We have a rental firm that wants a heavy SCARA, a four-axis arm that carries 50 kg at 1200 mm reach. They hire robots out by the month to packing lines and battery and pump makers, and units come back scraped and knocked, with leads torn off. So nothing may hang outside the arms. Their fitters open every unit between hires, in a hurry and with hand tools. They want about 400 a year.

With 50 kg on, either arm should turn at 120°/s and the load should go up at 0.4 m/s; light tools can go faster. Give them at least 350 mm of lift, 240° of sweep round the foot, picks as close in as 400 mm from the main axis, and half a turn of the tool each way. Loads have up to 0.8 kg m² about the tool's axis. It must stay under 125 kg and 1350 mm high to fit their transport frames. It works in dry halls at 5 to 40 °C, to ISO 10218-1. It bolts to their steel risers: four M12 on a 300 mm circle and two 10 mm dowels, 115 mm in front of centre and 170 mm apart. Their grippers clamp on a 32 mm h7 shaft over 40 mm, and need a 25-pin D-sub and two 6 mm air lines out on the arm. The control cabinet exists already and stays separate: 200 V three-phase servo outputs, 3.4 kW of motors in all.

We have the usual machine builder's shop: machining, sheet metal, welding, paint and assembly. Outside we can get castings of every sort, forgings, mouldings in plastic and rubber, extrusions, gears, springs, spinnings and catalogue drive parts.

## Design

**What 50 kg does at 1200 mm**

I estimate the tool shaft with its guide at 8 kg, the second arm with its drives at 41 and the first arm at 35. With both arms straight, the shoulder sees 58 × 9.81 × 1.2 = 683 N m from load and shaft. The second arm, centred near 0.85 m, adds 342, and the first about 70: 1.1 kN m of tilt. The elbow sees 58 × 9.81 × 0.55 = 313, plus 80: 0.4 kN m. At the floor the worst bolt pulls less than 2.5 kN at rest, easy for an M12.

**Lift the tool, not the arm**

A column could raise the whole arm, but then the drive lifts 35 + 41 + 8 + 50 = 134 kg, or 1315 N, and its slides bear the 1.1 kN m. A shaft sliding at the arm's end lifts 58 kg, or 569 N. I take the shaft and accept its drives on the second arm.

The links are 650 and 550 mm. With the elbow folded to 150°, the shaft comes within 325 mm of the main axis.

**One shaft for lift and turn**

Separate screw and spline shafts would need a bridge between them. One 32 mm shaft with both grooves and two rotary nuts does both jobs, and its end fits the grippers. Turning it also lifts it, so the controller turns the screw nut along.

The lift has a 750 W motor and a 2:1 belt on a 32 mm lead: 2.39 N m × 2 × 2π / 0.032 m × 0.9 = 845 N rated. At 1:1 it would be 422 N, too little to hold the load. The 4 N m brake holds 1570 N.

The tool turns through a 400 W motor, a 20:1 gearhead and a 2:1 belt: 1.27 × 40 × 0.9 = 45.7 N m. The belt alone would put 0.8 / 4 = 0.2 kg m² on the motor; 40:1 makes it 0.0005. At twice rated torque the belt pulls about 1.8 kN, so it has carbon cord, for 2.4 kN.

The controller holds the side force at the tip to 600 N. With the shaft down, that is 557 mm below the middle of the spline nut: 334 N m, against 900 for the 126 mm double nut. Where the shaft leaves the nut it is stressed to about 98 MPa, grooves ignored. A 20 mm rod beside it, clamped in a link at each end, slides in two ball bushings. The links ride on bearings, so the shaft turns and the rod does not.

**Hollow joints, motors set behind**

A motor straight on top of a reducer blocks the only place where leads can turn without sweeping. So each arm joint has a hollow cycloidal reducer, and its motor stands 84 mm (shoulder) or 66 mm (elbow) behind the axis and drives a centre gear. That costs a gear pair and gives a free tube through the joint.

The shoulder has 1500 W and 81:1: 4.78 × 81.35 × 0.8 = 311 N m rated and 933 peak. The elbow has 750 W and 78:1: 149 and 449 N m. The reducers are rated at 490 and 265 N m; their makers must confirm the peaks, and the main bearings at 1760 and 980 N m of tilt. The motors add up to exactly 3.4 kW.

**How fast the load may swing**

With the elbow bent square and the first arm at 135°/s, centrifugal force puts 58 × 0.65 × 0.55 × 2.36² = 115 N m on the elbow, and the second arm adds about 30. That is just inside its 149, on estimated masses; at the 120°/s asked for, it is about 115. At 270°/s it would be about 580, beyond the peak. So 270 and 300°/s are for light tools, and the controller halves all speeds at 50 kg. Stretched out, the arms have about 120 kg m², so the shoulder's peak torque reaches 135°/s in 0.3 s.

**Castings that carry, mouldings that cover**

The pedestal stands still, so it is grey iron. Both arms are A356: the same walls in iron would weigh 2.7 times as much. Four hundred a year suits sand casting, with cores for the hollow arms and 3 mm of stock on the milled faces. The first arm's beam is a closed box, 166 × 122 at its narrowest, with 8 mm walls. There the static load gives about 5 MPa, so stiffness and pouring set the wall. Reducer screws stand on hardened washers wherever they bear on aluminium.

The second arm is a cast tray under an ABS cover. Thermoforming would give neither the cover's screw bosses nor its pilots, so it is moulded, as is the cover over the shaft. Shoulder cap and elbow lid are cast like the arm they close. Panels and brackets are laser-cut sheet, which needs no tools of its own. Motors, reducers, the shaft with its two nuts, belts, bearings and connectors are bought.

**Leads through two turning joints**

The loom rises through the shoulder tube, runs inside the beam and rises through the elbow tube. Acetal liners with rounded mouths keep it off the steel. It is clamped on both sides of each joint, 392 and 421 mm apart along the bundle. Turns of 140° and 150° then twist it by 357 and 356° a metre, against 360 for greased torsion cable. Pushed by hand to the buffers, at 169° and 155°, it gets 431 and 368, which is too much: before release the clamps must move to over 470 and 431 mm apart, or the buffers must meet sooner. No plug is over 22 mm across, so finished leads pass the 38 and 32 mm liners one by one.

The D-sub, the air unions and a brake release button sit on a panel that stands on the tray and looks out through the cover. The cover lifts off with no lead on it.

**Ends of travel and a dropped load**

The shaft's stops lie 4 mm beyond each end of its 400 mm stroke. A load falling that far brings 569 × 0.4 = 228 J, for which there is a polyurethane ring 70 across and 25 high; a drop test must prove it. Half rings in grooves of the shaft take the blow in shear. The ring saves the machine, not a hand under the load, and the brake holds only through a belt. So before release a spring-closed clamp on the guide rod must be added, to hold the 569 N with a margin whenever the drives are off and the release button is not held, even if either belt breaks. Still to be worked out are a clamp that fits the 75 mm of rod left free above the upper bushing when the shaft is down, and the supply that opens it, as the cabinet's brake outputs give only 0.4 A. With the drives on or the button held, a torn belt still drops the load, so no hand may be under it then. That hazard stays open: a watch on both belts that shuts the clamp has to be worked out as well.

The arm joints' buffers meet at 169° and 155°. The stretched arm carries about 330 J at 135°/s, too much for them. They end a move by hand or at set-up speed; the controller's safety-rated monitoring must do the rest. Before the first hire the existing cabinet and the encoders of both joints must be proven fit for that, or be given a safety module and encoders that are.

**Building it, and opening it in the yard**

The shoulder reducer goes on the pedestal and the loom comes up through it from below, then the first arm is lowered on. The second arm is built up on the bench without its covers, lowered on the elbow and bolted from below through the opening that the lid closes. The lift motor slides 15 mm toward the shaft, so its belt slips on by hand. The encoder battery sits behind its own small cover, and the connector panel can stay plugged in.

**Against the brief**

- 50 kg at 1200 mm: holds by calculation with the load's centre near the shaft's tip; to be tested, also with long grippers.
- Lift 350 mm: met, 400. The last 89 mm lie below the foot, so there the load must pass outside the riser's top.
- Sweep 240°: met, 280. Close pick 400 mm: met, 325. Tool half a turn: met, a full turn each way.
- Speeds at 50 kg: 135 and 150°/s for either arm by itself and 0.5 m/s, by calculation; to be tested. Both arms together, stretched out, would make the load pull 860 N sideways, so there the controller slows them.
- 0.8 kg m²: met, 1.0 allowed.
- Height 1350 mm: met, 1216. Mass 125 kg: 108 to 114 estimated, without the guide rod's clamp; to be weighed with it.
- Riser: met, four 14 mm holes on a 300 mm circle and two 10 mm dowel holes 115 mm in front of centre, 170 apart. Supply: met for the motors and their brakes, still to be worked out for the guide rod's clamp. Gripper shaft: met, 47 mm free, with a short flat on one side. D-sub and air: met, 25 pins and two unions for 6 mm tube.
- Nothing outside the arms: met for the robot's leads. The cabinet's cables to the foot and the gripper's own lead from panel to tool stay outside; the rental firm must still be asked whether that lead may.
- Opening with hand tools: met. In a hurry: missed at the second arm, whose cover has twelve screws from below, and the elbow must be swung to reach them all. Captive quarter-turn fasteners worked from the side must replace them before release. What they grip is still to be worked out, since cover and tray meet edge to edge. The model still has the twelve screws, and it still lacks the guide rod's clamp.
- Knocks: to be tested on the moulded covers and their new fasteners.
- 5 to 40 °C: the arm cover floats on its screws, and must do so on the new fasteners; to be tested. The motors' heat isn't settled: they are shut in, and servo motors usually give their rated torque only in air up to 40 °C. What they can give in a 40 °C hall must be worked out before release, and measured.
- ISO 10218-1: missed as long as a torn belt can drop the load; the rest to be assessed.

Weak spots: at 600 N the lowered shaft springs about 2.4 mm, so precise placing must wait for it to settle. The loom's twist has hardly any margin in the working range, and none at the buffers. The heavy rim of the elbow's deck may hide a shrinkage void, so the first castings get X-rayed.

design.py (build123d, millimetres) builds the pieces and their assembly, and ends with product, the parts list, where each made piece names the folder of its shop programs. Its other words: bodies: what moves as one, the first standing still; joins: how the copies of a body hold; joints: a tree, each at 0 in the pose drawn; stops: copies that meet at the end of a range; couples: gears, screws, belts and cables; cables: drawn only; order: each copy with the way it comes from, and how far; show: about six seconds of the product at work; stands: false if it is held, hung or bolted down; mounted: what a wall, door or bench holds; yearly: how many are made in a year; spec: the ratings, loads, sizes and flows of such a product; drives: what moves each axis; tools: tool points with their payload; unit: two parts of one bought reducer or screw. Part 1 of 5:

FILE: design.py
"""Four-axis SCARA robot, 50 kg at 1200 mm, with the harness inside its arms."""

import math
from functools import cache
from types import SimpleNamespace as Sizes

from build123d import *


# Each link is drawn along +x from its own axis, with heights from the floor. The base faces -x.
ARM_1, ARM_2, STROKE = 650, 550, 400
SHOULDER_POSE, ELBOW_POSE = -100, 100
SHOULDER_RANGE, ELBOW_RANGE, ROLL_RANGE = 140, 150, 360
STOCK = 3  # on machined faces of castings
PRINT = 30  # length of core prints
WALL = 8  # arm and tray castings
PITCH = {3: 0.5, 4: 0.7, 5: 0.8, 6: 1, 8: 1.25, 10: 1.5, 12: 1.75}
CLEAR = {3: 3.4, 4: 4.5, 5: 5.5, 6: 6.6, 8: 9, 10: 11}
CORE = {3: 2.5, 4: 3.3, 5: 4.2, 6: 5, 8: 6.8, 10: 8.5}
HEAD = {3: 5.5, 4: 7, 5: 8.5, 6: 10, 8: 13, 10: 16}
KEY_SIZE = {3: 2.5, 4: 3, 5: 4, 6: 5, 8: 6, 10: 8}
WASHER_D, WASHER_T = {5: 10, 6: 12, 8: 16}, {5: 1, 6: 1.6, 8: 1.6}
LEAD_IN, PLAY, SPOT = 0.8, 0.04, 2  # chamfer at every seat; clearance of a pilot, off the shaft; depth of a spot face in a cored wall
EDGE_BREAK = 0.4  # on the cut edges that a hand meets; it is left out of the solids

# Pedestal
FOOT_HALF, FOOT_WAIST, FOOT_CORNER, FOOT_PAD, FOOT_TOP, FOOT_RELIEF = 135, 129, 100, 78, 25, 4
FOOT_CHAMFER_X, FOOT_CHAMFER_RUN = 129.5, 6  # where the chamfer on a pad's upright corner starts, and how far its cut runs each way
FLOOR_PCD, FLOOR_HOLE, FLOOR_SPOT, FLOOR_SEAT = 300, 14, 26, 22
FLOOR_DOWELS, FLOOR_DOWEL = [(-115, 85), (-115, -85)], 10
DISH_OVER, DISH_DEPTH = 2, 1.5  # a cast dish, so much wider, chamfers the mouth of each spot face and dowel hole in the foot
PEDESTAL_SIDE = [(127, 25), (124.5, 187), (122.5, 209), (120.3, 211), (120, 226)]
PEDESTAL_TOP, PEDESTAL_BORE, DECK_UNDER, DECK_BOSS = 226, 114, 166, 78
LUG_OUT, LUG_HALF, LUG_Z, LUG_BLEND = 141, 11, (184, 203), 4
PANEL_X, PANEL_Z, PANEL_W, PANEL_FACE = 133, 92, 120, (10, 156)
PANEL_CORNER = 10  # the panel's cut face runs out bluntly on the cast corners of its boss
PANEL_SPAN, HATCH_SPAN, WINDOW_SPAN, WINDOW_W = (73.5, 148), (26, 73), (38, 138), 96  # heights of the connector panel, the battery cover and the window behind both
PANEL_SCREWS, HATCH_SCREWS = [(55, 94), (-55, 94), (20, 143), (-20, 143)], [(55, 31), (-55, 31)]
DRAIN_ANGLE, DRAIN_Z, DRAIN_SINK, DRAIN_D, DRAIN_SEAL = -66, 176, 17, 5, (10, 2)
FLOOR_PLATE_D, FLOOR_PLATE_T, FLOOR_PLATE_PCD, FLOOR_RECESS = 255, 1.5, 246, 257
PEDESTAL_EARTHS, EARTH_SPOT, PAD_EARTH_X = [(85, 26), (85, 0), (85, -26)], 24, (13, 25)
PLUG_D, PLUG_L, PLUG_TAP = 10, 8, 11  # grease plugs DIN 906 M10x1

# First arm: drum, beam and elbow boss, parted at the crease
CREASE, NECK_Z, DRUM_TOP = 405, 228, 478
DRUM_SIDE = [(120, NECK_Z), (123.5, 290), (126, CREASE), (124.7, 470), (120.5, DRUM_TOP)]
BULGE_SIDE = [(0, 123), (-75, 113), (-143, 73)]
BULGE_REAR, RIB_R = -163, 16
BULGE_LEVELS = [(262, 0.76), (308, 0.988), (CREASE, 1), (470, 0.99), (DRUM_TOP, 0.965)]
RIB_AT = (-134, 68)
CAP_SCREWS = [(113, 0), (0, 113), (0, -113), (-133, 67), (-133, -67)]
DRUM_BORE, DRUM_MOUTH, DRUM_RIM, CAP_BOSS = 117, 111, 14, 9
PAD_Y, PAD_Z, PAD_PITCH, PAD_H, PAD_SCREW = 129, 319, 80, 24, 10
PAD_BOSS, PAD_RIB_AT = 22, (49, 103)  # behind each hole of a lifting pad; a rib as thick feeds it from the floor, between two case screws
STOP_X, STOP_HALF, STOP_D, STOP_H = -137, 11, 26, 17
STOP_SCREW, STOP_THREAD = 10, 23  # its head is the core of the shoulder's buffer
FILL_X, FILL_Z, FILL_BOSS = -163, 296, 19
MOUTH_SINK = 11  # on the M10 holes of the lifting pads and the grease boss
BEAM = [(40, 104, 303, 461), (190, 91, 325, 461), (340, 83, 339, 461), (500, 85, 349, 461), (ARM_1, 99, 354, 461)]  # x, half width, bottom, top
BOSS_BOTTOM, BOSS_TOP = 338, 468
BOSS_SIDE = [(93, BOSS_BOTTOM), (99.5, 343), (102, CREASE), (99, BOSS_TOP)]
BOSS_BORE, BOSS_MOUTH, BOSS_DECK = 93, 70, 450
ELBOW_STOP_R, ELBOW_STOP_ANGLE, ELBOW_STOP_TOP, ELBOW_STOP_SADDLE = (150, 178), 16, 496, 5
BEAM_BLENDS, ELBOW_STOP_BLEND, PAD_BLEND, STOP_BLEND, BULGE_EDGE, CAST_EDGE = (8, 6), 4, 3, 5, 12, 1
BUFFER_D, BUFFER_H, BUFFER_Z = 24, 14, 482
MARK_W, MARK_H, MARK_OUT = 2, 9, 0.3  # zero ticks

# Shoulder cap and elbow lid
CAP_FRONT, CAP_SIDE, CAP_REAR = 120, [(-72, 107), (-146, 74)], -157
CAP_TOP, CAP_DOME, CAP_CENTRE = 503, 650, -32
CAP_WALL, CAP_SEAT, COVER_STOCK, COVER_SPOT = 4, 4, 2, 10.5
LID_R, LID_DOME, LID_H, LID_PCD = 88, 500, 21, 160
RECESS_D = (13, 28)  # screw recesses: at the seat, and 20 above it

# Second arm: tray and cover share one plan
SEAM, TRAY_BOTTOM, TRAY_NECK_Z, TRAY_NECK_R = 623, 503, 471, 97
PLAN_REAR, PLAN_NOSE, PLAN_SIDE = 126, 86, 4500
TRAY_DRAFT, COVER_DRAFT = 2.4, 3.2
TAIL_Z, NECK_BLEND, KEEL_BLEND = 507, 5, 20  # the underside rises from the elbow's axis to the tail
KEEL_HALF, KEEL_LINE = 9, [(60, 472), (150, 473), (260, 483), (380, 504)]  # a solid rib, which the elbow's buffers meet 5 degrees beyond the range
FLUTE_X, FLUTE_NOSE, FLUTE_TAIL = [462, 334, 206, 76], 59, 130
FLUTE_TOP, FLUTE_INSET, FLUTE_D = 573, 7.5, 13
FLUTE_WALL, SCREW_BOSS, PILOT_BOSS, BOSS_TAPER = 5, 13, 15, 9  # over each flute the boss narrows to what its screw or pilot needs, so that the wall can feed it
NOSE_FLAT, NOSE_FLAT_TOP, NOSE_HOLES = 630, 562, [(y, z) for y in (-12, 12) for z in (510, 535)]
NOSE_THREAD, NOSE_PAD_HALF, NOSE_PAD = 8, 19, [(606, 510), (616, 526), (616, 541), (626, 551)]  # a pad inside the nose takes the threads: its half width, and its face as x and height
VENT_AT, VENT_D, VENT_DEPTH = (FLUTE_X[0], 599), 3, 6  # it opens into a cover screw's hole
COVER_EDGE, COLLAR_BLEND, HUMP_BLEND = 5, 6, 5
COVER_WALL, COVER_FILLET, QUILL_WALL = 3.5, 2, 3.2  # the fillet rounds the corners inside and the console's foot
ROOF_R, ROOF_LINE = 260, [(-140, 690), (-85, 709), (0, 729), (80, 738), (200, 733), (300, 723), (460, 696), (550, 672), (650, 655)]
HUMP_INSET, HUMP_CORNER, HUMP_SHOULDER, HUMP_FRONT = 4, 183, (214, 54), 253
CROWN_R, CROWN_LINE = 450, [(-140, 735), (-85, 747), (0, 763), (80, 775), (180, 773), (270, 760)]
CONSOLE_X, CONSOLE_HALF, CONSOLE_TOP, CONSOLE_EDGE = (190, 342), 53, 729, 2.5
COLLAR_X, COLLAR_R, COLLAR_TOP, COLLAR_DRAFT = 420, 68, 741, 2.5
QUILL_FOOT, QUILL_TOP, QUILL_BROW, QUILL_EDGE, QUILL_BLEND = 4, 1216, 84, 9, 10
QUILL_SIDE = [(65.5, COLLAR_TOP), (64, 780), (55.5, 796), (39.5, QUILL_TOP)]
QUILL_SCREW_R, QUILL_FLUTE = 61, 10
ROD_X, ROD_D, ROD_CHAMFER, SHAFT_D = 460, 20, 1, 32
FLANGE_TOP, FLANGE_STEPS = 497, [(62, 422, 481), (51, ROD_X, 463), (42, ROD_X, 452)]  # it lies on a pad under the tray; radius, rear centre, underside
FLANGE_CHAMFER = 2
FLANGE_SCREWS = [(ARM_2 - 2, 56.5), (ARM_2 - 2, -56.5), (392, 30), (392, -30)]

# AC servo motors, 3000 rpm: square frame, pilot, bolt circle, shaft and key; lengths of stator, brake and encoder
SERVO_1500 = Sizes(frame=100, pilot=95, pcd=115, screw=6, ear=10, shaft=24, reach=45, key=(8, 7, 28), end_screw=8, stator=122, brake=0, encoder=28, oring=76, plug=22, torque=4.78)
SERVO_750 = Sizes(frame=80, pilot=70, pcd=90, screw=6, ear=8, shaft=19, reach=35, key=(6, 6, 22), end_screw=6, stator=88, brake=0, encoder=24, oring=59, plug=16, torque=2.39)
SERVO_750_BRAKE = Sizes(**{**vars(SERVO_750), "brake": 33})
SERVO_400_BRAKE = Sizes(frame=60, pilot=50, pcd=70, screw=5, ear=7, shaft=14, reach=30, key=(5, 5, 18), end_screw=5, stator=62, brake=29, encoder=23, plug=16, torque=1.27)
GEARHEAD = Sizes(frame=70, pilot=60, pcd=75, screw=5, shaft=16, reach=35, key=(5, 5, 22), end_screw=6, length=80, ratio=20)
KEYWAY = {14: 2.3, 16: 2.3, 19: 2.8, 24: 3.3}  # depth in the hub, DIN 6885
MOTOR_PILOT, MOTOR_SHOULDER, MOTOR_THREAD, MODULE, BACKLASH, END_WASHER = 3, 5, 12, 1.5, 0.08, 3
SOCKET_OUT, SOCKET_DEEP, ENCODER_PLUG, BRAKE_PLUG, BRAKE_SOCKET_Z, PLUG_OUT = 8, 6, 12, 10, 8, 16

# Hollow cycloidal reducers of the 50C and 27C sizes, with the heights of their seats and gears
SHOULDER = Sizes(z=186, neck=NECK_Z, under=DECK_UNDER, flange=222, pilot=182, pcd=204, screw=8, dowel=8, spigot=94, carrier=146, race=168, carrier_pcd=120, carrier_screw=10, carrier_count=12,
                 carrier_spot=18, carrier_start=9, ratio=32.54, flange_under=222, flange_top=242, top=258, pilot_end=262, floor=272, chamber=132, chamber_top=296, bearing=(60, 78, 10), bearing_top=306,
                 seal=(48, 62, 8), lip=56, dome_top=319, seat=322, fill_y=53, motor=SERVO_1500, offset=84, pocket=60, wheel=80, pinion=32, hub=38, wheel_z=(278, 292), tube=(48, 42), tube_pcd=66, drain=DRAIN_ANGLE,
                 nose=44.5, post=110, bundle=30, liner=38)
ELBOW = Sizes(z=BOSS_TOP, neck=TRAY_NECK_Z, under=BOSS_DECK, flange=181, pilot=140, pcd=163, screw=6, dowel=6, spigot=80, carrier=116, race=131, carrier_pcd=100, carrier_screw=8, carrier_count=8,
              carrier_spot=17, carrier_start=22.5, ratio=36.57, flange_under=485, flange_top=501, top=520, pilot_end=524, floor=534, chamber=102, chamber_top=554, bearing=(50, 65, 7), bearing_top=561,
              seal=(40, 52, 7), lip=46, dome_top=572, seat=573, fill_y=43, motor=SERVO_750, offset=66, pocket=52, wheel=60, pinion=28, hub=32, wheel_z=(539, 551), tube=(40, 35), tube_pcd=56, drain=225,
              nose=36.5, post=20, bundle=27, liner=32)
CASE_ANGLES, CASE_SCREW_L, CARRIER_SCREW_L, SPIGOT_H, JOINT_DOWEL, JOURNAL = range(-135, 136, 30), 45, 35, 5, 8, 14
TUBE_FLANGE, TUBE_OVER, TUBE_NOSE = 5, 4, 5  # the cable tube's flange, its height over the seal, and the length of its DIN 3760 nose
LINER_FLANGE, LINER_BELL, LINER_TIGHT, LINER_GAP = 4, 5, 0.08, 1  # the two liners of a cable tube: flange, radius of the mouth, press fit, and the gap between their ends
LINER_BEAD, BEAD_RAMP, BEAD_LAND, LINER_GROOVE = 0.3, 2.5, 0.5, (7.6, 0.5)  # the bead at a liner's end: height, lead-in and land; width and depth of the tube's groove that both beads snap into
CASE_SEAT_OVER = 0.05  # the seats of the reducers' h7 pilots are too wide for the boring head, and are milled this much over
GEAR_FLOAT = 0.5  # the centre gear's upper bearing slides in a seat that is so much deeper, so that the case screws never load its balls
CASE_ORING, ORING_RECESS, ORING_LEAD = 3, (4.8, 4.5), (30, 1.3)  # cord; the recess's extra diameter and depth; angle and depth of its lead-in
FACE_ORING, FACE_GLAND, DOWEL_SUNK = 2, 1.5, 10  # cord of the face seals, and the height that it is squeezed to
DIAMOND_LAND, DIAMOND_FLANK, DIAMOND_TIGHT = 0.2, 30, 0.02  # a diamond pin's lands, as a part of its diameter; the angle of its flats; its p6 shank's press fit
PIN_COLLAR, PIN_RECESS = (3, 2), (3.5, 2.1)  # its collar, and the recess in which the mate shuts that in: so much wider than the pin, and the height

# Ball screw spline 32 x 32 with two rotary nuts, and its belt drives (HTD 8M)
LEAD, SHAFT_TIP, SHAFT_BORE, SHAFT_FLAT = 32, 311, 16, (8, 30, 15)
NUT_D, NUT_FLANGE, NUT_FLANGE_T, NUT_PCD, NUT_HUB, NUT_HUB_PCD, NUT_HUB_OUT = 80, 105, 10, 93, 66, 52, 6
SPLINE_RING, SCREW_RING, SCREW_NUT_L, SCREW_NUT_NOSE, NOSE_DECK = 46, 37, 80, 58, 515  # the rings are the housings' lengths behind their flanges
BELT_PITCH, BELT_W, BELT_T, PITCH_DROP = 8, 20, 2.4, 0.686
GROOVE_DEPTH, GROOVE_R, GROOVE_FLANK, GROOVE_TIP = 3.6, 2.63, 7, 1  # ISO 13050 H8M: depth, root radius, flank angle, tip radius
BIG_TEETH, SMALL_TEETH, PULLEY_W, PULLEY_HUB, PULLEY_RECESS, PULLEY_POCKET, PULLEY_BORE = 44, 22, 24, (74, 6), 2, (84, 14), 36
PULLEY_FLANGE_D, PULLEY_FLANGE_T, FLANGE_RING_T, FLANGE_RING_PCD, FLANGE_RING_THREAD = 118, 2, 1.5, 94, 8
DRIVE_X, DRIVE_Y, BELT_BELOW = 150, 48, 32
# Each drive: its plate's ends, its front post, how far it slides toward the shaft to take its belt, and the length of its M4 tension screws
LIFT = Sizes(side=1, face=613, unit=SERVO_750_BRAKE, plate=(-78, 75), front_post=(62, -7), slack=15, jack=25)
ROLL = Sizes(side=-1, face=569, unit=GEARHEAD, plate=(-66, 68), front_post=(55, -7), slack=3, jack=12)
MOTOR_PLATE_T, MOTOR_PLATE_HALF, REAR_POSTS, TAKE_UP, JACK_THREAD = 8, 42, [(-52, -28), (-52, 28)], 3, 8
GEARHEAD_SPOT, GEARHEAD_SUNK = 10.5, 2  # counterbores that lift the heads of the gearhead's screws clear of the roll belt
TRAY_RIBS, RIB_TOP = (265, 350), 530
PLATE_T, PLATE_NOSE, PLATE_TIP, PLATE_LEDGE, PLATE_SCREWS, PLATE_DOWEL_AT = 18, 58, 74, 63, [(500, 77), (406, 85)], (422, 84)
BUSH_D, BUSH_L, BUSH_FLANGE, BUSH_FLANGE_T, BUSH_PCD = 32, 42, 54, 8, 43  # LMF20
LIFT_BUFFER, BUFFER_SEAT_D, BUFFER_SEAT_FOOT, BUFFER_SEAT_ROOM, BUFFER_SEAT_ROOF, BUFFER_SEAT_RIM = (36, 70, 25), 76, 28, 62, 8, 2  # the lower end stop: bore, outside, height; its seat

# Under the nose
FLANGE_BORE, FLANGE_SEAT, FLANGE_NOTCH = 50, 5, 10
SPLINE_NUT_NOSE, SPLINE_NUT_END = 48, 405  # the double spline nut reaches out of the nose flange, and its end is the upper stop
LINK_Z, LINK_T, LINK_D, LINK_ARM, LINK_ARM_T, LINK_END, LINK_SLIT = 368, 20, 73, 32, 17, -116, 1.5
CLAMP_X, CLAMP_SEAT, CLAMP_THREAD = -108, 4, 25.5
LINK_BEARING, LINK_RIB, LINK_FLOAT = (40, 52, 7), 49, 0.1  # 6808 C3; the outer rings slide in seats of 52 H7, each so much deeper than the spacer asks
SLEEVE_D, SLEEVE_COLLAR, SLEEVE_STEP, LOCK_NUT_T, LOCK_PITCH = 50, 8, (44, 0.5), 10, 1.5
SLEEVE_END, THREAD_RELIEF = 7, (37.7, -2, 1)
RING_D, RING_BORE, RING_T, SET_SCREW_ANGLES = 51, 33, 5, (-75, -165)
SPACER_BORE, SPACER_T = 40.1, LINK_T - 2 * LINK_BEARING[2]
SHAFT_GROOVE, SHAFT_LAND, HALF_RING, HALF_RING_GAP = (28, 3.2), 8, (28.2, 38, 3), 1
ROD_END = 361
LIFT_UP = SPLINE_NUT_END - (LINK_Z + LINK_T + SLEEVE_COLLAR + RING_T)
LIFT_DOWN = -STROKE - LIFT_UP  # the working stroke starts as drawn, and the stops lie equally far beyond both its ends
SPLINE_NUT_L = NOSE_DECK + NUT_FLANGE_T + NUT_HUB_OUT - SPLINE_NUT_END
SCREW_NUT_END = SEAM - NUT_FLANGE_T - NUT_HUB_OUT + SCREW_NUT_L
BUFFER_SEAT_Z = SCREW_NUT_END + BUFFER_SEAT_ROOF
TOP_LINK_Z = BUFFER_SEAT_Z + LIFT_BUFFER[2] - LIFT_DOWN + SLEEVE_COLLAR + LINK_T
SHAFT_TOP, ROD_TOP = TOP_LINK_Z + SLEEVE_END + HALF_RING[2] + SHAFT_LAND, TOP_LINK_Z + LINK_Z - ROD_END

# Panels, brackets and the battery board
SHEET, BEND_R = 2, 2
BRACKET_FOOT_Y, BRACKET_WEB_Y, BRACKET_HALF, BRACKET_H, BRACKET_PITCH, BRACKET_TONGUE, TONGUE_R = -56, -43, 24, 125, 24, 83, 6
BRACKET_HEEL, BRACKET_TOE = BRACKET_FOOT_Y - 9, BRACKET_HALF + 1
CLAMP_PLATE, CLAMP_PLATE_R, CLAMP_PLATE_NOTCH = (140, 168), 10, (38, 100)  # the notch: how near it comes to the axis, and its width
# The angles that clamp the harness in the first arm: the foot's end, the flange's face, the grommet's height, and the outline across
DRUM_ANGLE = Sizes(heel=-22, x=45, z=108, outline=[(BRACKET_HEEL, 0), (-33, 0), (-33, 12), (26, 83), (26, 133), (-26, 133), (BRACKET_HEEL, 12)])
BEAM_ANGLE = Sizes(heel=13, x=128, z=52, outline=[(-26, 0), (26, 0), (26, 77), (-26, 77)])
GROMMET_NECK, GROMMET_RIM, GROMMET_COLLAR, TIE_W, POST_FLATS, POST_THREAD = 38, 44, 12, 4.8, 7, 12
POWER_INLET, SIGNAL_INLET, USER_INLET, AIR_INLETS = (23, 23, 36), (-25, 22, 28), (-17, -8), [(20, -9), (37, -9)]  # across, up, thread
PANEL_PLAY = 0.5  # a hole in coated sheet is so much wider than the thread of its inlet, coupler, union, button or lamp
DSUB_CUTOUT, DSUB_SHELL, DSUB_PITCH = (42.5, 11.4), (38.5, 8.5), 47  # D-sub 25 to IEC 60807-3, mounted from behind: the cut-out takes the plug's shell too
POST_H, EARTH_AT, USER_EARTH_AT = 4, (-3, 41), (273, 0)
AIR_THREAD, AIR_FLATS, AIR_OUT, AIR_BACK, AIR_TUBE, AIR_SOCKET = 11, 14, 11, 22, (6, 4), 13  # bulkhead union M11 x 0.75
LUG_T, LUG_ARM, LUG_H, EARTH_NUT_H, EARTH_WIRE, TOOTHED_WASHER = 0.8, 8, 9, 3.2, 3.5, (4.3, 8, 0.5)
BOARD, BOARD_Z, BOARD_HOLES, STANDOFF_H, BATTERY_AT = (88, 30, 1.6), -36, [(x, y) for x in (-40, 40) for y in (-11, 11)], 8, (-6, 0)
HOLDER_HOLES, HOLDER_HOLE = [(BATTERY_AT[0] - way * 23.24, way * 6) for way in (1, -1)], 2.64
USER_PANEL_X, USER_PANEL_HALF, USER_LEG_ANGLE, USER_TOE, USER_GAP = (255, 335), 43, 75, 104, 1.5
USER_SCREWS, USER_EAR = [(x, y) for x in (288, 302) for y in (-96, 96)], (281, 309, 88)  # the ear: from, to, inner side
AIR_OUTLETS, USER_DSUB_X, BUTTON_AT, LAMP_AT, BUTTON_D = [(321, 12), (321, -12)], 297, (273, 16), (273, -16), 12
COLLAR_MOUTH, INSERT_L, COVER_PIN_TOP, PIN_DRAFT, COVER_BOSS = 48, 8, 708, 0.8, 11.6
COVER_INSERT = Sizes(hole=6.6, root=6.68, length=9.5, head=9, head_t=1)  # the hole is moulded 0.4 under the knurl; the head bears on the tray, and keeps the screw's preload out of the plastic
COVER_SCREW, COVER_HOLE, COVER_HEAD_SPOT, COVER_PILOT, COVER_PILOT_SEAT = 5, 6.6, 12.5, (11.4, 10.4, 2.5), (12, 3.5)  # the moulding floats on its screws, and two pilots place it

# The harness: each lead's diameter and colour, and its place in the grommets of the shoulder and of the elbow
LEADS = {"shoulder power": (9, "orange", (-7.5, 7)), "shoulder encoder": (6, "green", (-12, -0.5)),
         "elbow power": (8, "orange", (4, 10), (-5, 8)), "elbow encoder": (6, "green", (-0.5, -3.5), (-10, 2.5)),
         "lift power": (8, "orange", (10, 4.5), (5, 8)), "lift encoder": (6, "green", (9, -2.5), (0, 3)),
         "roll power": (8, "orange", (5, -8.5), (2, -9)), "roll encoder": (6, "green", (-1, 3), (-5, -8.5)),
         "user": (8, "grey", (-3, -10.5), (8.5, -4)), "button": (5, "black", (4.5, 1), (8.5, 2.5)), "earth": (EARTH_WIRE, "#7ab630", (-2, 13), (0, 11)),
         "air 1": (AIR_TUBE[0], "blue", (-6, -0.5), (-2, -3)), "air 2": (AIR_TUBE[0], "blue", (-9.5, -6), (-8.5, -3.5)),
         "brake": (4, "black"), "lamp": (3, "black"), "battery": (3, "red")}
HARNESS_BEND, HARNESS_BOW = 40, 1.3  # radius of the bundle's middle in a bend; how far its slack spreads the leads over each tube
LEAD_BEND, LEAD_OUT = 3.3, 1.2  # a lead's bend radius, in diameters; the way from its end to its first corner, in bend radii
# The couplers that part the harness on the clamp plate, by column and row, power on one side and signals on the other; and the two on the elbow's bracket
BASE_COUPLERS = {"shoulder power": (0, 1), "elbow power": (1, 1), "lift power": (-2, 1), "roll power": (-1, 1), "button": (2, 1),
                 "shoulder encoder": (2, -1), "elbow encoder": (-1, -1), "lift encoder": (-2, -1), "roll encoder": (1, -1), "user": (0, -1)}
COUPLER_PITCH, ARM_COUPLERS = (28, 68), {"button": (48, 12), "user": (70, -8)}
COUPLER_OUT, COUPLER_TAIL, COUPLER_NUTS = 10, 12, {12: (0.75, 15), 16: (1, 19), 22: (1, 26)}  # by thread: its pitch, and the nut's flats
USER_PLUG, BUTTON_PLUG = 16, 12
# The corners that the leads go round: in the pigtails behind the rear panel; from the last clamp on, in the drum or the second arm; and on to the user panel
PIGTAIL_BOWS = {"shoulder power": [(50, 5, 120), (25, 45, 165)], "elbow power": [(90, 65, 145), (55, 90, 140)], "lift power": [(45, 105, 160)], "roll power": [(75, 85, 165)], "button": [(65, 15, 130), (45, 40, 140)],
                "shoulder encoder": [(95, -55, 150), (55, -75, 140)], "elbow encoder": [(60, -100, 140)], "lift encoder": [(60, -85, 165)], "roll encoder": [(65, -5, 110), (30, -35, 140)], "user": [(60, -70, 165)]}
LEAD_CORNERS = {"shoulder power": [(85, 81, 420)], "shoulder encoder": [(75, 70, 455)], "elbow power": [(-35, 85, 730)], "elbow encoder": [(-50, 75, 720)], "lift power": [(30, 60, 735)], "roll power": [(30, -70, 730)],
                "user": [(30, -5, 750)], "button": [(25, 5, 740)], "air 1": [(25, 10, 750), (145, 0, 705)], "air 2": [(20, -20, 750), (135, -10, 710)]}
CONSOLE_CORNERS = {"user": [], "button": [(195, -10, 685)], "earth": [(100, 5, 630), (230, -10, 675)]}


def polar(r, angle, x=0, y=0):
    return (x + r * math.cos(math.radians(angle)), y + r * math.sin(math.radians(angle)))


def circle_of(pcd, count, start=0, x=0, y=0):
    return [polar(pcd / 2, start + k * 360 / count, x, y) for k in range(count)]


def both_sides(points):
    return [(x, way * y) for x, y in points for way in (1, -1)]


def slope(angle):
    return math.tan(math.radians(angle))


def crossing(a, ra, b, rb):
    """Where two circles meet, on the right of the way from a to b."""
    gap = math.dist(a, b)
    swing = math.acos((gap**2 + ra**2 - rb**2) / (2 * gap * ra))
    return polar(ra, math.degrees(math.atan2(b[1] - a[1], b[0] - a[0]) - swing), *a)


def spun(profile, x=0, y=0):
    """A closed profile of (radius, height), revolved about an upright axis."""
    with BuildPart() as body:
        with BuildSketch(Plane.XZ.shift_origin((x, 0, 0)).offset(-y)):
            Polygon(*profile, align=None)
        revolve(axis=Axis((x, y, 0), (0, 0, 1)))
    return body.part


def round_body(side, x=0, y=0):
    """A full body of revolution inside a line of (radius, height)."""
    return spun([(0, side[0][1]), *side, (0, side[-1][1])], x, y)


def rods(d, z0, z1, at=((0, 0),), mode=Mode.ADD, d1=None):
    """Upright cylinders, or cones from d at z0 to d1 at z1, on the part that is being built."""
    ends = (d / 2, (d1 or d) / 2)[:: 1 if z1 > z0 else -1]
    with Locations(*[(x, y, (z0 + z1) / 2) for x, y in at]):
        Cone(*ends, abs(z1 - z0), mode=mode) if d1 else Cylinder(d / 2, abs(z1 - z0), mode=mode)


def bores(d, z0, z1, at=((0, 0),), d1=None):
    rods(d, z0, z1, at, Mode.SUBTRACT, d1)


def block(x0, x1, y0, y1, z0, z1, mode=Mode.ADD):
    with Locations(((x0 + x1) / 2, (y0 + y1) / 2, (z0 + z1) / 2)):
        Box(abs(x1 - x0), abs(y1 - y0), abs(z1 - z0), mode=mode)


def lofted(*sections, ruled=True):
    with BuildPart() as body:
        loft([s.faces()[0] for s in sections], ruled=ruled)
    return body.part


def oval(x0, x1, r, z):
    with BuildSketch(Plane.XY.offset(z)) as outline:
        with Locations(((x0 + x1) / 2, 0)):
            SlotCenterToCenter(x1 - x0, 2 * r)
    return outline.sketch


def oblong(x0, x1, half, r, z, y=0):
    with BuildSketch(Plane.XY.offset(z)) as outline:
        with Locations(((x0 + x1) / 2, y)):
            RectangleRounded(x1 - x0, 2 * half, r)
    return outline.sketch


def shrunk(outline, z, factor):
    return scale(outline, factor, about=(0, 0, 0), mode=Mode.PRIVATE).moved(Pos(0, 0, z))


def beyond_edge(side, by):
    """The last point of a line of (value, height), carried on in height."""
    (a, za), (b, zb) = side[-2:]
    return (b + (b - a) * by / abs(zb - za), zb + math.copysign(by, zb - za))


# ---------------------------------------------------------------- pedestal as cast

FLOOR_HOLES = circle_of(FLOOR_PCD, 4, 45)


def foot_plan(z, inset):
    half, waist, corner = FOOT_HALF - inset, FOOT_WAIST - inset, FOOT_CORNER - inset / 2
    side = [(half, -corner), (waist, 10 - FOOT_PAD), (waist, FOOT_PAD - 10), (half, corner)]
    with BuildSketch(Plane.XY.offset(z)) as outline:
        Polygon(*[Vector(p).rotate(Axis.Z, turn) for turn in range(0, 360, 90) for p in side], align=None)
        fillet(outline.vertices(), 8)
    return outline.sketch


def stop_lug():
    with BuildPart() as lug:
        with BuildSketch(Plane.XZ):
            Polygon((-118, LUG_Z[0] - 6), (-LUG_OUT, LUG_Z[1]), (-LUG_OUT + 0.5, PEDESTAL_TOP + STOCK), (-118, PEDESTAL_TOP + STOCK), align=None)
        extrude(amount=LUG_HALF + 6, both=True)
        with BuildSketch(Plane.XY.offset(PEDESTAL_TOP + STOCK)):
            Polygon((-LUG_OUT - 1, -LUG_HALF + 1), (-117, -LUG_HALF - 4), (-117, LUG_HALF + 4), (-LUG_OUT - 1, LUG_HALF - 1), align=None)
        extrude(amount=-60, taper=-1, mode=Mode.INTERSECT)
        fillet([e for e in lug.edges() if e.bounding_box().min.X < -PEDESTAL_SIDE[1][0] and e.bounding_box().min.Z < PEDESTAL_TOP], LUG_BLEND)
    return lug.part


@cache
def pedestal_skin():
    with BuildPart() as skin:
        add(lofted(foot_plan(-STOCK, 0), foot_plan(FOOT_TOP - 2, 0.5), foot_plan(FOOT_TOP, 2)))
        with BuildSketch(Plane.XZ) as side:
            r = PEDESTAL_SIDE[0][0]
            with BuildLine():
                Polyline((r + 6, FOOT_TOP), (r + 6, 12), (0, 12), (0, PEDESTAL_TOP + STOCK), beyond_edge(PEDESTAL_SIDE, STOCK), *PEDESTAL_SIDE[-2:0:-1], (r, FOOT_TOP + 6))
                RadiusArc((r, FOOT_TOP + 6), (r + 6, FOOT_TOP), -6)
            make_face()
        column = revolve(side.sketch, Axis.Z, mode=Mode.PRIVATE)
        add(column & lofted(foot_plan(10, 0.8), foot_plan(PEDESTAL_TOP + 10, 0.8)))
        top = PANEL_SPAN[1] + 2
        add(lofted(*[oblong(90, out, half, PANEL_CORNER, z) for z, out, half in ((FOOT_RELIEF + 2, FOOT_WAIST - 2, 65), (PANEL_FACE[0] + 5, PANEL_X + STOCK, 65), (top, PANEL_X + STOCK, 63), (top + 24, 112, 50))]))
        add(stop_lug())
        fillet([e for e in skin.edges(Select.NEW) if e.bounding_box().min.Z < PEDESTAL_TOP], LUG_BLEND)
        for d, at in ((FLOOR_SPOT, FLOOR_HOLES), (FLOOR_DOWEL, FLOOR_DOWELS)):
            bores(d + DISH_OVER, FOOT_TOP, FOOT_TOP - DISH_DEPTH, at, d1=d + DISH_OVER - 2 * DISH_DEPTH)
    return skin.part


@cache
def pedestal_room():
    """The core: the room under the deck, the well for the reducer, and the window for the panel."""
    deck = SHOULDER.z + STOCK
    with BuildPart() as room:
        add(round_body([(PEDESTAL_BORE + 3.5, -STOCK - PRINT), (PEDESTAL_BORE, DECK_UNDER - 6), (PEDESTAL_BORE - 6, DECK_UNDER), (SHOULDER.spigot / 2 - STOCK, DECK_UNDER),
                        (SHOULDER.spigot / 2 - STOCK, deck), (DECK_BOSS, deck), (DECK_BOSS + 5, deck - 6), (PEDESTAL_BORE - 5, deck - 6), (PEDESTAL_BORE - 0.5, deck), (PEDESTAL_BORE, PEDESTAL_TOP + STOCK + PRINT)]))
        with BuildSketch(Plane.YZ.offset(80)):
            with Locations((0, sum(WINDOW_SPAN) / 2)):
                RectangleRounded(WINDOW_W, WINDOW_SPAN[1] - WINDOW_SPAN[0], 5)
        extrude(amount=PANEL_X + STOCK + PRINT - 80)
    return room.part


# ---------------------------------------------------------------- first arm as cast


def bulge_plan(ribs):
    """The rear of the drum, which houses the motor."""
    start, middle, corner = BULGE_SIDE
    flip = lambda p: (p[0], -p[1])
    with BuildSketch() as outline:
        with BuildLine():
            ThreePointArc(start, middle, corner)
            ThreePointArc(corner, (BULGE_REAR, 0), flip(corner))
            ThreePointArc(flip(corner), flip(middle), flip(start))
            Line(flip(start), start)
        make_face()
        if ribs:
            with Locations(*both_sides([RIB_AT])):
                Circle(RIB_R)
        fillet([v for v in outline.vertices() if math.dist((v.X, abs(v.Y)), RIB_AT) < RIB_R + 1], 14)
    return outline.sketch


def beam_section(x, half, bottom, top, wall=0):
    half, bottom, top = half - wall, bottom + wall, top - wall
    side = [(half - 5, bottom), (half, CREASE), (half - 3.5, top - 19 + wall / 2), (half - 20 + wall / 2, top - 2)]
    with BuildSketch(Plane.YZ.offset(x)) as section:
        with BuildLine():
            Polyline(*[(-y, z) for y, z in side[::-1]], *side)
            ThreePointArc(side[-1], (0, top), (-side[-1][0], side[-1][1]))
        make_face()
        fillet([v for v in section.vertices() if abs(v.Y - CREASE) > 1], 14 - wall / 2)
    return section.sketch


def elbow_stop():
    """The curved block on the beam that carries the two elbow buffers; it dips between them."""
    (inner, outer), sections = ELBOW_STOP_R, []
    for share, dip in ((-1, 0), (-0.5, 0.6), (0, 1), (0.5, 0.6), (1, 0)):
        top = ELBOW_STOP_TOP - dip * ELBOW_STOP_SADDLE
        with BuildSketch(Plane.XZ) as section:
            Polygon((inner - 1, 452), (outer + 1, 452), (outer, top), (inner, top), align=None)
            fillet(section.vertices().group_by(Axis.Y)[-1], 12)
        sections.append(section.sketch.moved(Pos(ARM_1, 0, 0) * Rot(0, 0, 180 + share * ELBOW_STOP_ANGLE)))
    with BuildPart() as stop:
        add(lofted(*sections, ruled=False))
        ends = [f for f in stop.faces().filter_by(GeomType.PLANE) if f.bounding_box().size.Z > BUFFER_D]
        fillet([e for f in ends for e in f.edges() if e.bounding_box().max.Z > BOSS_TOP], CAST_EDGE)
    return stop.part


def beam_with_stop():
    with BuildPart() as beam:
        add(lofted(*[beam_section(*row) for row in BEAM], ruled=False))
        add(elbow_stop())
        fillet(beam.edges(Select.NEW), ELBOW_STOP_BLEND)
    return beam.part


def drum():
    """With the lifting pads and the rib for the stop screw."""
    with BuildPart() as body:
        add(round_body([beyond_edge(DRUM_SIDE[1::-1], STOCK), *DRUM_SIDE[1:], (DRUM_SIDE[-1][0] - 0.3, DRUM_TOP + STOCK)]).rotate(Axis.Z, 180))
        with BuildSketch(Plane.XZ):
            with Locations((0, PAD_Z)):
                SlotCenterToCenter(PAD_PITCH, PAD_H)
        extrude(amount=PAD_Y, both=True)
        fillet(body.edges(Select.NEW), PAD_BLEND)
        fillet([e for e in body.edges().filter_by(Plane.XZ) if abs(e.center().Y) > PAD_Y - CAST_EDGE], CAST_EDGE)
        add(lofted(*[oblong(STOP_X - half, -112, half, 5, z) for z, half in ((NECK_Z - STOCK, STOP_HALF), (FILL_Z, STOP_HALF + 1.5))]))
        fillet([e for e in body.edges(Select.NEW) if e.bounding_box().size.Z > 2], STOP_BLEND)
    return body.part


def bulge():
    outline = bulge_plan(True)
    with BuildPart() as body:
        add(lofted(*[shrunk(outline, z, f) for z, f in (*BULGE_LEVELS, (DRUM_TOP + STOCK, BULGE_LEVELS[-1][1] - 0.002))]))
        fillet([e for e in body.edges().filter_by(Plane.XY) if abs(e.center().Z - BULGE_LEVELS[1][0]) < 0.01 and e.center().X < -1], BULGE_EDGE)
    return body.part


def blended_beam():
    """Drum, beam and elbow boss; the halves on either side of the crease are blended one by one."""
    boss = round_body([(BOSS_SIDE[0][0] - 0.3, BOSS_BOTTOM - STOCK), *BOSS_SIDE[:-1], beyond_edge(BOSS_SIDE, STOCK)], ARM_1)
    bodies, halves = (beam_with_stop(), drum(), boss), []
    for keep, blend in zip((Keep.TOP, Keep.BOTTOM), BEAM_BLENDS):
        beam, *ends = [body.split(Plane.XY.offset(CREASE), keep) for body in bodies]
        with BuildPart() as half:
            add(beam)
            add(ends)
            fillet([e for e in half.edges(Select.NEW) if abs(e.center().Z - CREASE) > 0.1], blend)
        halves.append(half.part)
    return halves


@cache
def first_arm_skin():
    with BuildPart() as skin:
        add(blended_beam())
        add(bulge())
        for x, y in CAP_SCREWS[1:3]:
            add(round_body([(13.5, PAD_Z), (15, CREASE), (13.8, 470), (10, DRUM_TOP + STOCK)], x, y))
        with BuildSketch(Plane.YZ.offset(FILL_X)):
            with Locations((0, FILL_Z)):
                Circle(FILL_BOSS / 2)
        extrude(amount=30)
        fillet([e for e in skin.edges().filter_by(Plane.YZ) if e.center().X < FILL_X + CAST_EDGE and abs(e.center().Z - FILL_Z) < FILL_BOSS], CAST_EDGE)
    return skin.part


def gear_chamber(j):
    """The cored steps round a reducer and its centre gear, with stock for boring. The neck is cored too, with a print beyond it."""
    return round_body([(j.pilot / 2 - STOCK, j.neck - STOCK - PRINT), (j.pilot / 2 - STOCK, j.pilot_end - STOCK),
                       (j.chamber / 2, j.pilot_end - STOCK), (j.chamber / 2 - 1, j.chamber_top), (j.bearing[1] / 2 - STOCK, j.chamber_top), (j.bearing[1] / 2 - STOCK, j.bearing_top - STOCK),
                       (j.lip / 2 - STOCK, j.bearing_top - STOCK), (j.lip / 2 - STOCK, j.seat + 10)])


def gear_dome(j):
    """What stands on a joint's floor: the dome over the centre gear and the block under the motor."""
    half = j.motor.frame / 2 + 3
    with BuildPart() as dome:
        add(round_body([(j.chamber / 2 + 12, j.floor - 2), (j.chamber / 2 + 8, j.floor + 4), (j.chamber / 2 + 7, j.chamber_top + 5), (j.chamber / 2 + 3, j.chamber_top + 9),
                        (j.bearing[1] / 2 + 10, j.chamber_top + 11), (j.seal[1] / 2 + 9, j.dome_top)]))
        add(lofted(*[oblong(-j.offset - half - d, -j.offset + half + d, half + d, 10, z) for z, d in ((j.floor - 12, 1.5), (j.seat + STOCK, 0))]))
        for y, rear, front in ((BRACKET_FOOT_Y, -22, 22), (j.fill_y, -11, PAD_EARTH_X[1] + 7)):
            add(lofted(*[oblong(rear - d, front + d, 11 + d, 8, z, y) for z, d in ((j.floor - 1, 1.5), (j.seat + STOCK, 0))]))
    return dome.part


@cache
def first_arm_room():
    j, outline = SHOULDER, bulge_plan(False)
    rim, top = DRUM_TOP - DRUM_RIM, DRUM_TOP + STOCK + PRINT
    with BuildPart() as room:
        add(round_body([(DRUM_MOUTH, j.floor), (DRUM_MOUTH + 4, j.floor + 6), (DRUM_BORE, CREASE), (DRUM_BORE - 0.5, rim - 8), (DRUM_MOUTH, rim), (DRUM_MOUTH, top)]))
        add(lofted(*[shrunk(outline, z, f) for z, f in ((280, 0.78), (313, 0.935), (CREASE - 5, 0.945), (rim - 6, 0.94), (rim + 2, 0.912), (top, 0.912))]))
        elbow_deck = round_body([(BOSS_BORE - 7, BOSS_DECK), (BOSS_BORE - 4, BOSS_TOP)], ARM_1)
        add(lofted(*[beam_section(*row, WALL) for row in BEAM], ruled=False) - elbow_deck)
        add(round_body([(BOSS_MOUTH, BOSS_BOTTOM - STOCK - PRINT), (BOSS_MOUTH, BOSS_BOTTOM + 16), (BOSS_BORE - 6, BOSS_BOTTOM + 18), (BOSS_BORE - 1, BOSS_BOTTOM + 23), (BOSS_BORE + 1, CREASE - 5),
                        (BOSS_BORE - 1, BOSS_DECK - 6), (BOSS_BORE - 7, BOSS_DECK), (ELBOW.spigot / 2 - STOCK, BOSS_DECK), (ELBOW.spigot / 2 - STOCK, BOSS_TOP + STOCK + PRINT)], ARM_1))
        for x, y in CAP_SCREWS:
            add(round_body([(2, rim - 22), (CAP_BOSS, rim - 8), (CAP_BOSS, DRUM_TOP + STOCK)], x, y), mode=Mode.SUBTRACT)
        for (x, y), end in (((PAD_PITCH / 2 + 2, DRUM_MOUTH), PAD_Z + PAD_H / 2), (PAD_RIB_AT, PAD_Z - 4)):
            bores(PAD_BOSS, j.floor - 1, end, both_sides([(x, y), (-x, y)]))
        block(FILL_X, -120, -11, 11, j.floor, FILL_Z + 12, Mode.SUBTRACT)
        add(gear_dome(j), mode=Mode.SUBTRACT)
        add(gear_chamber(j))
        rods(j.pocket, j.pilot_end - 2 * STOCK + 1, j.seat + 10, [(-j.offset, 0)])
    return room.part


# ---------------------------------------------------------------- second arm: tray as cast, covers as moulded

SIDE_CENTRE = crossing((0, 0), PLAN_SIDE - PLAN_REAR, (ARM_2, 0), PLAN_SIDE - PLAN_NOSE)
REAR_TANGENT = math.degrees(math.atan2(-SIDE_CENTRE[1], -SIDE_CENTRE[0]))
NOSE_TANGENT = math.degrees(math.atan2(-SIDE_CENTRE[1], ARM_2 - SIDE_CENTRE[0]))


def on_side(x, inset):
    return (x, SIDE_CENTRE[1] + math.sqrt((PLAN_SIDE - inset) ** 2 - (x - SIDE_CENTRE[0]) ** 2))


def plan(z, inset):
    rear, nose = polar(PLAN_REAR - inset, REAR_TANGENT), polar(PLAN_NOSE - inset, NOSE_TANGENT, ARM_2)
    middle, flip = on_side(ARM_2 / 2, inset), lambda p: (p[0], -p[1])
    with BuildSketch(Plane.XY.offset(z)) as outline:
        with BuildLine():
            ThreePointArc(nose, middle, rear)
            ThreePointArc(rear, (inset - PLAN_REAR, 0), flip(rear))
            ThreePointArc(flip(rear), flip(middle), flip(nose))
            ThreePointArc(flip(nose), (ARM_2 + PLAN_NOSE - inset, 0), nose)
        make_face()
    return outline.sketch


def tray_plan(z, wall=0):
    return plan(z, wall + (SEAM - z) * slope(TRAY_DRAFT))


def flute_places(inset):
    return both_sides([polar(PLAN_NOSE - inset, FLUTE_NOSE, ARM_2), *[on_side(x, inset) for x in FLUTE_X], polar(PLAN_REAR - inset, FLUTE_TAIL)])


COVER_SCREWS, COVER_PILOTS = flute_places(FLUTE_INSET), both_sides([on_side(FLUTE_X[2], FLUTE_INSET)])


def outward_slot(screw, side, reach):
    """A slot from a cover screw out through the wall, inside a line of (radius, height)."""
    out = flute_places(0)[COVER_SCREWS.index(screw)]
    place = Pos(*screw) * Rot(0, 0, math.degrees(math.atan2(out[1] - screw[1], out[0] - screw[0])))
    return lofted(*[oval(0, reach, r, z) for r, z in side]).moved(place)


def keel():
    with BuildPart() as body:
        with BuildSketch(Plane.XZ):
            with BuildLine():
                Spline(*KEEL_LINE)
                Polyline(KEEL_LINE[-1], (KEEL_LINE[-1][0], TRAY_BOTTOM + 4), (KEEL_LINE[0][0], TRAY_BOTTOM + 4), KEEL_LINE[0])
            make_face()
        extrude(amount=KEEL_HALF + 2, both=True)
        add(lofted(*[oblong(70, 370, KEEL_HALF + d, 6, z) for z, d in ((465, -0.5), (520, 1))]), mode=Mode.INTERSECT)
    return body.part


def neck_and_keel():
    with BuildPart() as body:
        rods(2 * TRAY_NECK_R, TRAY_NECK_Z - STOCK, TAIL_Z + 2, d1=2 * TRAY_NECK_R + 2)
        add(keel())
        fillet([e for e in body.edges(Select.NEW) if e.bounding_box().size.Z > KEEL_BLEND], KEEL_BLEND)
    return body.part


@cache
def tray_skin():
    with BuildPart() as skin:
        add(lofted(tray_plan(TRAY_BOTTOM), tray_plan(SEAM + STOCK)))
        with BuildSketch(Plane.XZ):
            Polygon((0, TRAY_BOTTOM), (-PLAN_REAR, TAIL_Z), (-PLAN_REAR, TRAY_BOTTOM), align=None)
        extrude(amount=PLAN_REAR, both=True, mode=Mode.SUBTRACT)
        fillet([e for e in skin.edges() if e.bounding_box().max.Z < TAIL_Z and e.bounding_box().size.X > 1], 2.5)
        add(neck_and_keel())
        fillet([e for e in skin.edges(Select.NEW) if e.center().X < 2 * TRAY_NECK_R], NECK_BLEND)
        add(lofted(*[oval(FLANGE_STEPS[0][1], ARM_2, FLANGE_STEPS[0][0] + d, z) for z, d in ((FLANGE_TOP - STOCK, 0.5), (TRAY_BOTTOM + 2, 2))]))
        add([outward_slot(screw, [(FLUTE_D / 2 + 1.3, TRAY_BOTTOM - 2), (FLUTE_D / 2, FLUTE_TOP - 1)], 20) for screw in COVER_SCREWS], mode=Mode.SUBTRACT)
    return skin.part

@cache
def tray_room():
    j, floor, top = ELBOW, TRAY_BOTTOM + WALL, SEAM + STOCK
    with BuildPart() as room:
        add(lofted(tray_plan(floor, WALL), tray_plan(top + PRINT, WALL)))
        fillet(room.edges().group_by(Axis.Z)[0], 4)
        add(round_body([(TRAY_NECK_R + 5, floor - 4), (TRAY_NECK_R, j.floor - 4), (TRAY_NECK_R - 4, j.floor)]), mode=Mode.SUBTRACT)
        block(-130, 0, -130, 130, floor - 1, TAIL_Z + WALL, Mode.SUBTRACT)
        add(gear_dome(j), mode=Mode.SUBTRACT)
        block(-130, -j.offset, -j.motor.frame / 2, j.motor.frame / 2, floor, j.seat + STOCK, Mode.SUBTRACT)
        add(lofted(*[oval(FLANGE_STEPS[0][1] - 8, ARM_2, 63 + d, z) for z, d in ((floor - 1, 3), (NOSE_DECK + STOCK, 0))]), mode=Mode.SUBTRACT)
        for x in TRAY_RIBS:
            add(lofted(*[oblong(x - half, x + half, 125, 1, z) for z, half in ((TRAY_BOTTOM - 25, 4), (RIB_TOP, 3))]), mode=Mode.SUBTRACT)
        for screw in COVER_SCREWS:
            flute, boss = FLUTE_D / 2 + FLUTE_WALL, (PILOT_BOSS if screw in COVER_PILOTS else SCREW_BOSS) / 2
            add(outward_slot(screw, [(flute + 2, floor - 1), (flute, FLUTE_TOP + 1), (boss + 0.5, FLUTE_TOP + 1 + BOSS_TAPER), (boss, top)], 9), mode=Mode.SUBTRACT)
        for x, y, longer in both_ears():
            add(lofted(*[oblong(x - 9 - d, x + 9 + longer + d, 11 + d, 8, z, y + math.copysign(2, y)) for z, d in ((floor - 1, 1.5), (top, 0))]), mode=Mode.SUBTRACT)
        for way in (1, -1):
            add(lofted(*[oblong(*USER_EAR[:2], 15, 6, z, way * (USER_EAR[2] + 15 + d)) for z, d in ((SEAM - 50, 17), (SEAM - 16, 0), (top, 0))]), mode=Mode.SUBTRACT)
        add(lofted(*[oblong(ARM_2 + PLATE_LEDGE + d, ARM_2 + PLAN_NOSE + d, 14, 6, z) for z, d in ((SEAM - 50, 14), (SEAM - 16, 0), (top, 0))]), mode=Mode.SUBTRACT)
        add(lofted(*[oblong(x, ARM_2 + PLAN_NOSE + 10, NOSE_PAD_HALF, 6, z) for x, z in NOSE_PAD]), mode=Mode.SUBTRACT)
        for drive in (LIFT, ROLL):
            bores(23, floor - 3, drive.face - MOTOR_PLATE_T + STOCK, drive_posts(drive), d1=19)
        add(gear_chamber(j))
        rods(j.pocket, j.pilot_end - 2 * STOCK + 1, j.seat + 10, [(-j.offset, 0)])
        rods(NUT_D - 2 * STOCK, FLANGE_TOP - STOCK - PRINT, NOSE_DECK + 10, [(ARM_2, 0)])
    return room.part


def both_ears():
    """The nut plate's screws, with how much longer the boss is where a dowel stands beside one."""
    return [(x, y, PLATE_DOWEL_AT[0] - x if x < PLATE_DOWEL_AT[0] else 0) for x, y in both_sides(PLATE_SCREWS)]


def drive_posts(drive):
    return [(DRIVE_X + x, drive.side * (DRIVE_Y + y)) for x, y in (*REAR_POSTS, drive.front_post)]


def vault(line, radius, drop):
    """All that lies under an arc which is carried along a ridge line."""
    half, sections = 135, []
    fall = radius - math.sqrt(radius**2 - half**2)
    for x, z in line:
        with BuildSketch(Plane.YZ.offset(x)) as section:
            with BuildLine():
                ThreePointArc((-half, z - drop - fall), (0, z - drop), (half, z - drop - fall))
                Polyline((half, z - drop - fall), (half, 560), (-half, 560), (-half, z - drop - fall))
            make_face()
        sections.append(section.sketch)
    return lofted(*sections, ruled=False)


def hump_plan(z, wall):
    lean = (z - SEAM) * slope(COVER_DRAFT) + wall
    inset, flip = HUMP_INSET + lean, lambda p: (p[0], -p[1])
    back = lean - (ROOF_LINE[4][1] - SEAM) * slope(COVER_DRAFT)
    rear, corner = polar(PLAN_REAR - inset, REAR_TANGENT), on_side(HUMP_CORNER - back / 2, inset)
    shoulder, middle = (HUMP_SHOULDER[0] - back * 0.7, HUMP_SHOULDER[1] - back * 0.8), on_side(90, inset)
    with BuildSketch(Plane.XY.offset(z)) as outline:
        with BuildLine():
            ThreePointArc(corner, middle, rear)
            ThreePointArc(rear, (inset - PLAN_REAR, 0), flip(rear))
            ThreePointArc(flip(rear), flip(middle), flip(corner))
            Line(flip(corner), flip(shoulder))
            ThreePointArc(flip(shoulder), (HUMP_FRONT - back, 0), shoulder)
            Line(shoulder, corner)
        make_face()
        fillet([v for v in outline.vertices() if v.X > 100], 12)
    return outline.sketch


def rounded_top(body, radius):
    floor = body.bounding_box().min.Z + 1
    top = max((f for f in body.faces() if f.bounding_box().min.Z > floor), key=lambda f: f.area)
    return body.solid().fillet(radius, [e for e in top.edges() if e.length > 1 and e.bounding_box().max.Z < top.bounding_box().max.Z - 0.01 or top.geom_type == GeomType.BSPLINE])


def rounded_flat(body, radius):
    return body.solid().fillet(radius, body.edges().group_by(Axis.Z)[-1])


@cache
def arm_cover_body(wall=0):
    """The outside of the second arm's cover or, with a wall, the room in it."""
    low = SEAM - 2 * bool(wall)
    hood = lofted(*[plan(z, wall + (z - SEAM) * slope(COVER_DRAFT)) for z in (low, 790)]) & vault(ROOF_LINE, ROOF_R, wall * 1.1)
    hump = lofted(hump_plan(660, wall), hump_plan(790, wall)) & vault(CROWN_LINE, CROWN_R, wall)
    collar = lofted(*[oval(COLLAR_X, ARM_2, COLLAR_R - wall + (COLLAR_TOP - z) * slope(COLLAR_DRAFT), z) for z in (640, COLLAR_TOP - wall)])
    console = lofted(*[oblong(CONSOLE_X[0], CONSOLE_X[1] - wall + d, CONSOLE_HALF - wall + d, 6, z) for z, d in ((690, 2), (CONSOLE_TOP - wall, 0))])
    edge = COVER_FILLET if wall else COVER_EDGE
    with BuildPart() as body:
        add(rounded_top(hood, edge))
        for part, blend in ((rounded_top(hump, edge), HUMP_BLEND), (rounded_flat(collar, edge) if wall else collar, COLLAR_BLEND)):
            add(part)
            fillet(body.edges(Select.NEW), blend)
        add(rounded_flat(console, edge if wall else CONSOLE_EDGE))
        if not wall:
            fillet([e for e in body.edges(Select.NEW) if e.center().X > HUMP_FRONT], COVER_FILLET)
    return body.part


QUILL_SCREWS = [(ARM_2 + QUILL_SCREW_R, 0), (COLLAR_X - QUILL_SCREW_R, 0), *both_sides([(ARM_2 - 2, QUILL_SCREW_R), (COLLAR_X + 12, QUILL_SCREW_R)])]


@cache
def quill_cover_body(wall=0):
    side = [(r - wall, z - (wall if k else 2 * bool(wall))) for k, (r, z) in enumerate(QUILL_SIDE)]
    front, top, brow = ARM_2 + QUILL_SIDE[-1][0] + 6, QUILL_TOP - wall, QUILL_BROW - wall
    with BuildPart() as body:
        add(lofted(*[oval(COLLAR_X, ARM_2, r, z) for r, z in (*side[:-1], beyond_edge(side, 10))]))
        with BuildSketch(Plane.XZ):
            with BuildLine():
                centre = (front - QUILL_BROW, QUILL_TOP - QUILL_BROW)
                CenterArc(centre, brow, 0, 90)
                Polyline((centre[0], top), (300, top), (300, top + 30), (650, top + 30), (650, centre[1]), (centre[0] + brow, centre[1]))
            make_face()
        extrude(amount=80, both=True, mode=Mode.SUBTRACT)
        fillet([e for e in body.edges() if e.bounding_box().min.Z > 1100 and e.bounding_box().size.Y < 70 or e.bounding_box().min.Z > top - 1 and e.geom_type != GeomType.LINE], QUILL_EDGE - wall)
        fillet([e for e in body.edges().filter_by(Plane.XY) if side[0][1] + 1 < e.center().Z < side[2][1] + 1], QUILL_BLEND)
    return body.part


def cap_plan(z, inset):
    (middle, corner), flip = [(x + inset * abs(x) / 160, y - inset * (0.9 if y > 90 else 0.6)) for x, y in CAP_SIDE], lambda p: (p[0], -p[1])
    start = (0, CAP_FRONT - inset)
    with BuildSketch(Plane.XY.offset(z)) as outline:
        with BuildLine():
            ThreePointArc(flip(start), (CAP_FRONT - inset, 0), start)
            ThreePointArc(start, middle, corner)
            ThreePointArc(corner, (CAP_REAR + inset, 0), flip(corner))
            ThreePointArc(flip(corner), flip(middle), flip(start))
        make_face()
        fillet([v for v in outline.vertices() if v.X < -100], 20)
    return outline.sketch


def dome_of(radius, top, half, x=0):
    """A shallow spherical crown on a drum."""
    with BuildPart() as body:
        with BuildSketch(Plane.XZ.shift_origin((x, 0, 0))):
            with BuildLine():
                edge = (half, top - radius + math.sqrt(radius**2 - half**2))
                RadiusArc((0, top), edge, radius)
                Polyline(edge, (half, top - 60), (0, top - 60), (0, top))
            make_face()
        revolve(axis=Axis((x, 0, 0), (0, 0, 1)))
    return body.part


# ---------------------------------------------------------------- machined features


def tapped(size, z0, z1, at):
    """Blind tapped holes from z0 to z1, drilled three pitches deeper."""
    bores(size, z0, z1, at)
    bores(CORE[size], z0, z1 + math.copysign(3 * PITCH[size], z1 - z0), at)


def seat(d, z0, z1, at=((0, 0),)):
    """A bore from its mouth at z0, with a lead-in."""
    bores(d, z0, z1, at)
    bores(d + 2 * LEAD_IN, z0, z0 + math.copysign(LEAD_IN, z1 - z0), at, d1=d)


def collar_recess(d, z, way, at):
    bores(d + PIN_RECESS[0], z, z + way * PIN_RECESS[1], [at])


def dowel_hole(d, z, way, at):
    """For a diamond pin: reamed, in a hole that is drilled a little deeper."""
    collar_recess(d, z, way, at)
    bores(d, z, z + way * (DOWEL_SUNK + 0.5), [at])
    bores(d - 0.2, z, z + way * (DOWEL_SUNK + 2), [at])


def cross_hole(at, along, *steps):
    """A hole from a point on the surface; steps are (diameter, depth)."""
    with Locations(Plane(origin=at, z_dir=along)):
        for d, depth in steps:
            with Locations((0, 0, depth / 2 - 1)):
                Cylinder(d / 2, depth + 2, mode=Mode.SUBTRACT)


def cross_tapped(at, along, size, depth):
    cross_hole(at, along, (size, depth), (CORE[size], depth + 3 * PITCH[size]))


def countersink(at, along, d):
    with Locations(Plane(at, z_dir=along)):
        Cone(d / 2, 0, d / 2, align=(Align.CENTER, Align.CENTER, Align.MIN), mode=Mode.SUBTRACT)


def zero_tick(at, edge, way):
    """A half-round tick that runs up or down from the edge of a link."""
    bores(MARK_W, edge, edge + way * MARK_H, [at])


def case_screws(j):
    return [polar(j.pcd / 2, angle) for angle in CASE_ANGLES]


def case_dowel(j):
    return (j.pcd / 2, 0)


def carrier_screws(j, x=0):
    return circle_of(j.carrier_pcd, j.carrier_count, j.carrier_start, x)


def carrier_dowel_angle(j):
    return j.carrier_start + 180 / j.carrier_count


def carrier_dowel(j, x=0):
    return polar(j.carrier_pcd / 2, carrier_dowel_angle(j), x)


def carrier_drain(j, x=0):
    return polar(j.carrier_pcd / 2, j.drain, x)


def tube_screws(j):
    return circle_of(j.tube_pcd, 4, 45)


def motor_screws(m, x=0, y=0):
    return circle_of(m.pcd, 4, 45, x, y)


BRACKET_SCREWS = [(way * BRACKET_PITCH / 2, BRACKET_FOOT_Y) for way in (1, -1)]


def earth_screws(j):
    return [(x, j.fill_y) for x in PAD_EARTH_X]


def gear_case_steps(j):
    """The bores under a joint's motor: diameter, mouth, end."""
    bearing_end, seal_top = j.bearing_top + GEAR_FLOAT, j.bearing_top + 1 + j.seal[2]
    return Sizes(flange=(j.flange + 2, j.neck, j.flange_top), oring=(j.pilot + ORING_RECESS[0], j.flange_top, j.flange_top + ORING_RECESS[1]),
                 pilot=(j.pilot + CASE_SEAT_OVER, j.flange_top + ORING_RECESS[1], j.pilot_end), bearing=(j.bearing[1], j.chamber_top, bearing_end),
                 relief=(j.bearing[1] - 5, bearing_end, j.bearing_top + 1), seal=(j.seal[1], j.bearing_top + 1, seal_top), lip=(j.lip, seal_top, j.seat + STOCK))


def seat_pads(j):
    """What is faced at the height of the motor's seat: x0, x1, y0, y1."""
    half = j.motor.frame / 2 + 4
    return [(-j.offset - half, -j.offset + half, -half, half), (-24, 24, BRACKET_FOOT_Y - 13, BRACKET_FOOT_Y + 13), (-13, PAD_EARTH_X[1] + 9, j.fill_y - 13, j.fill_y + 13)]
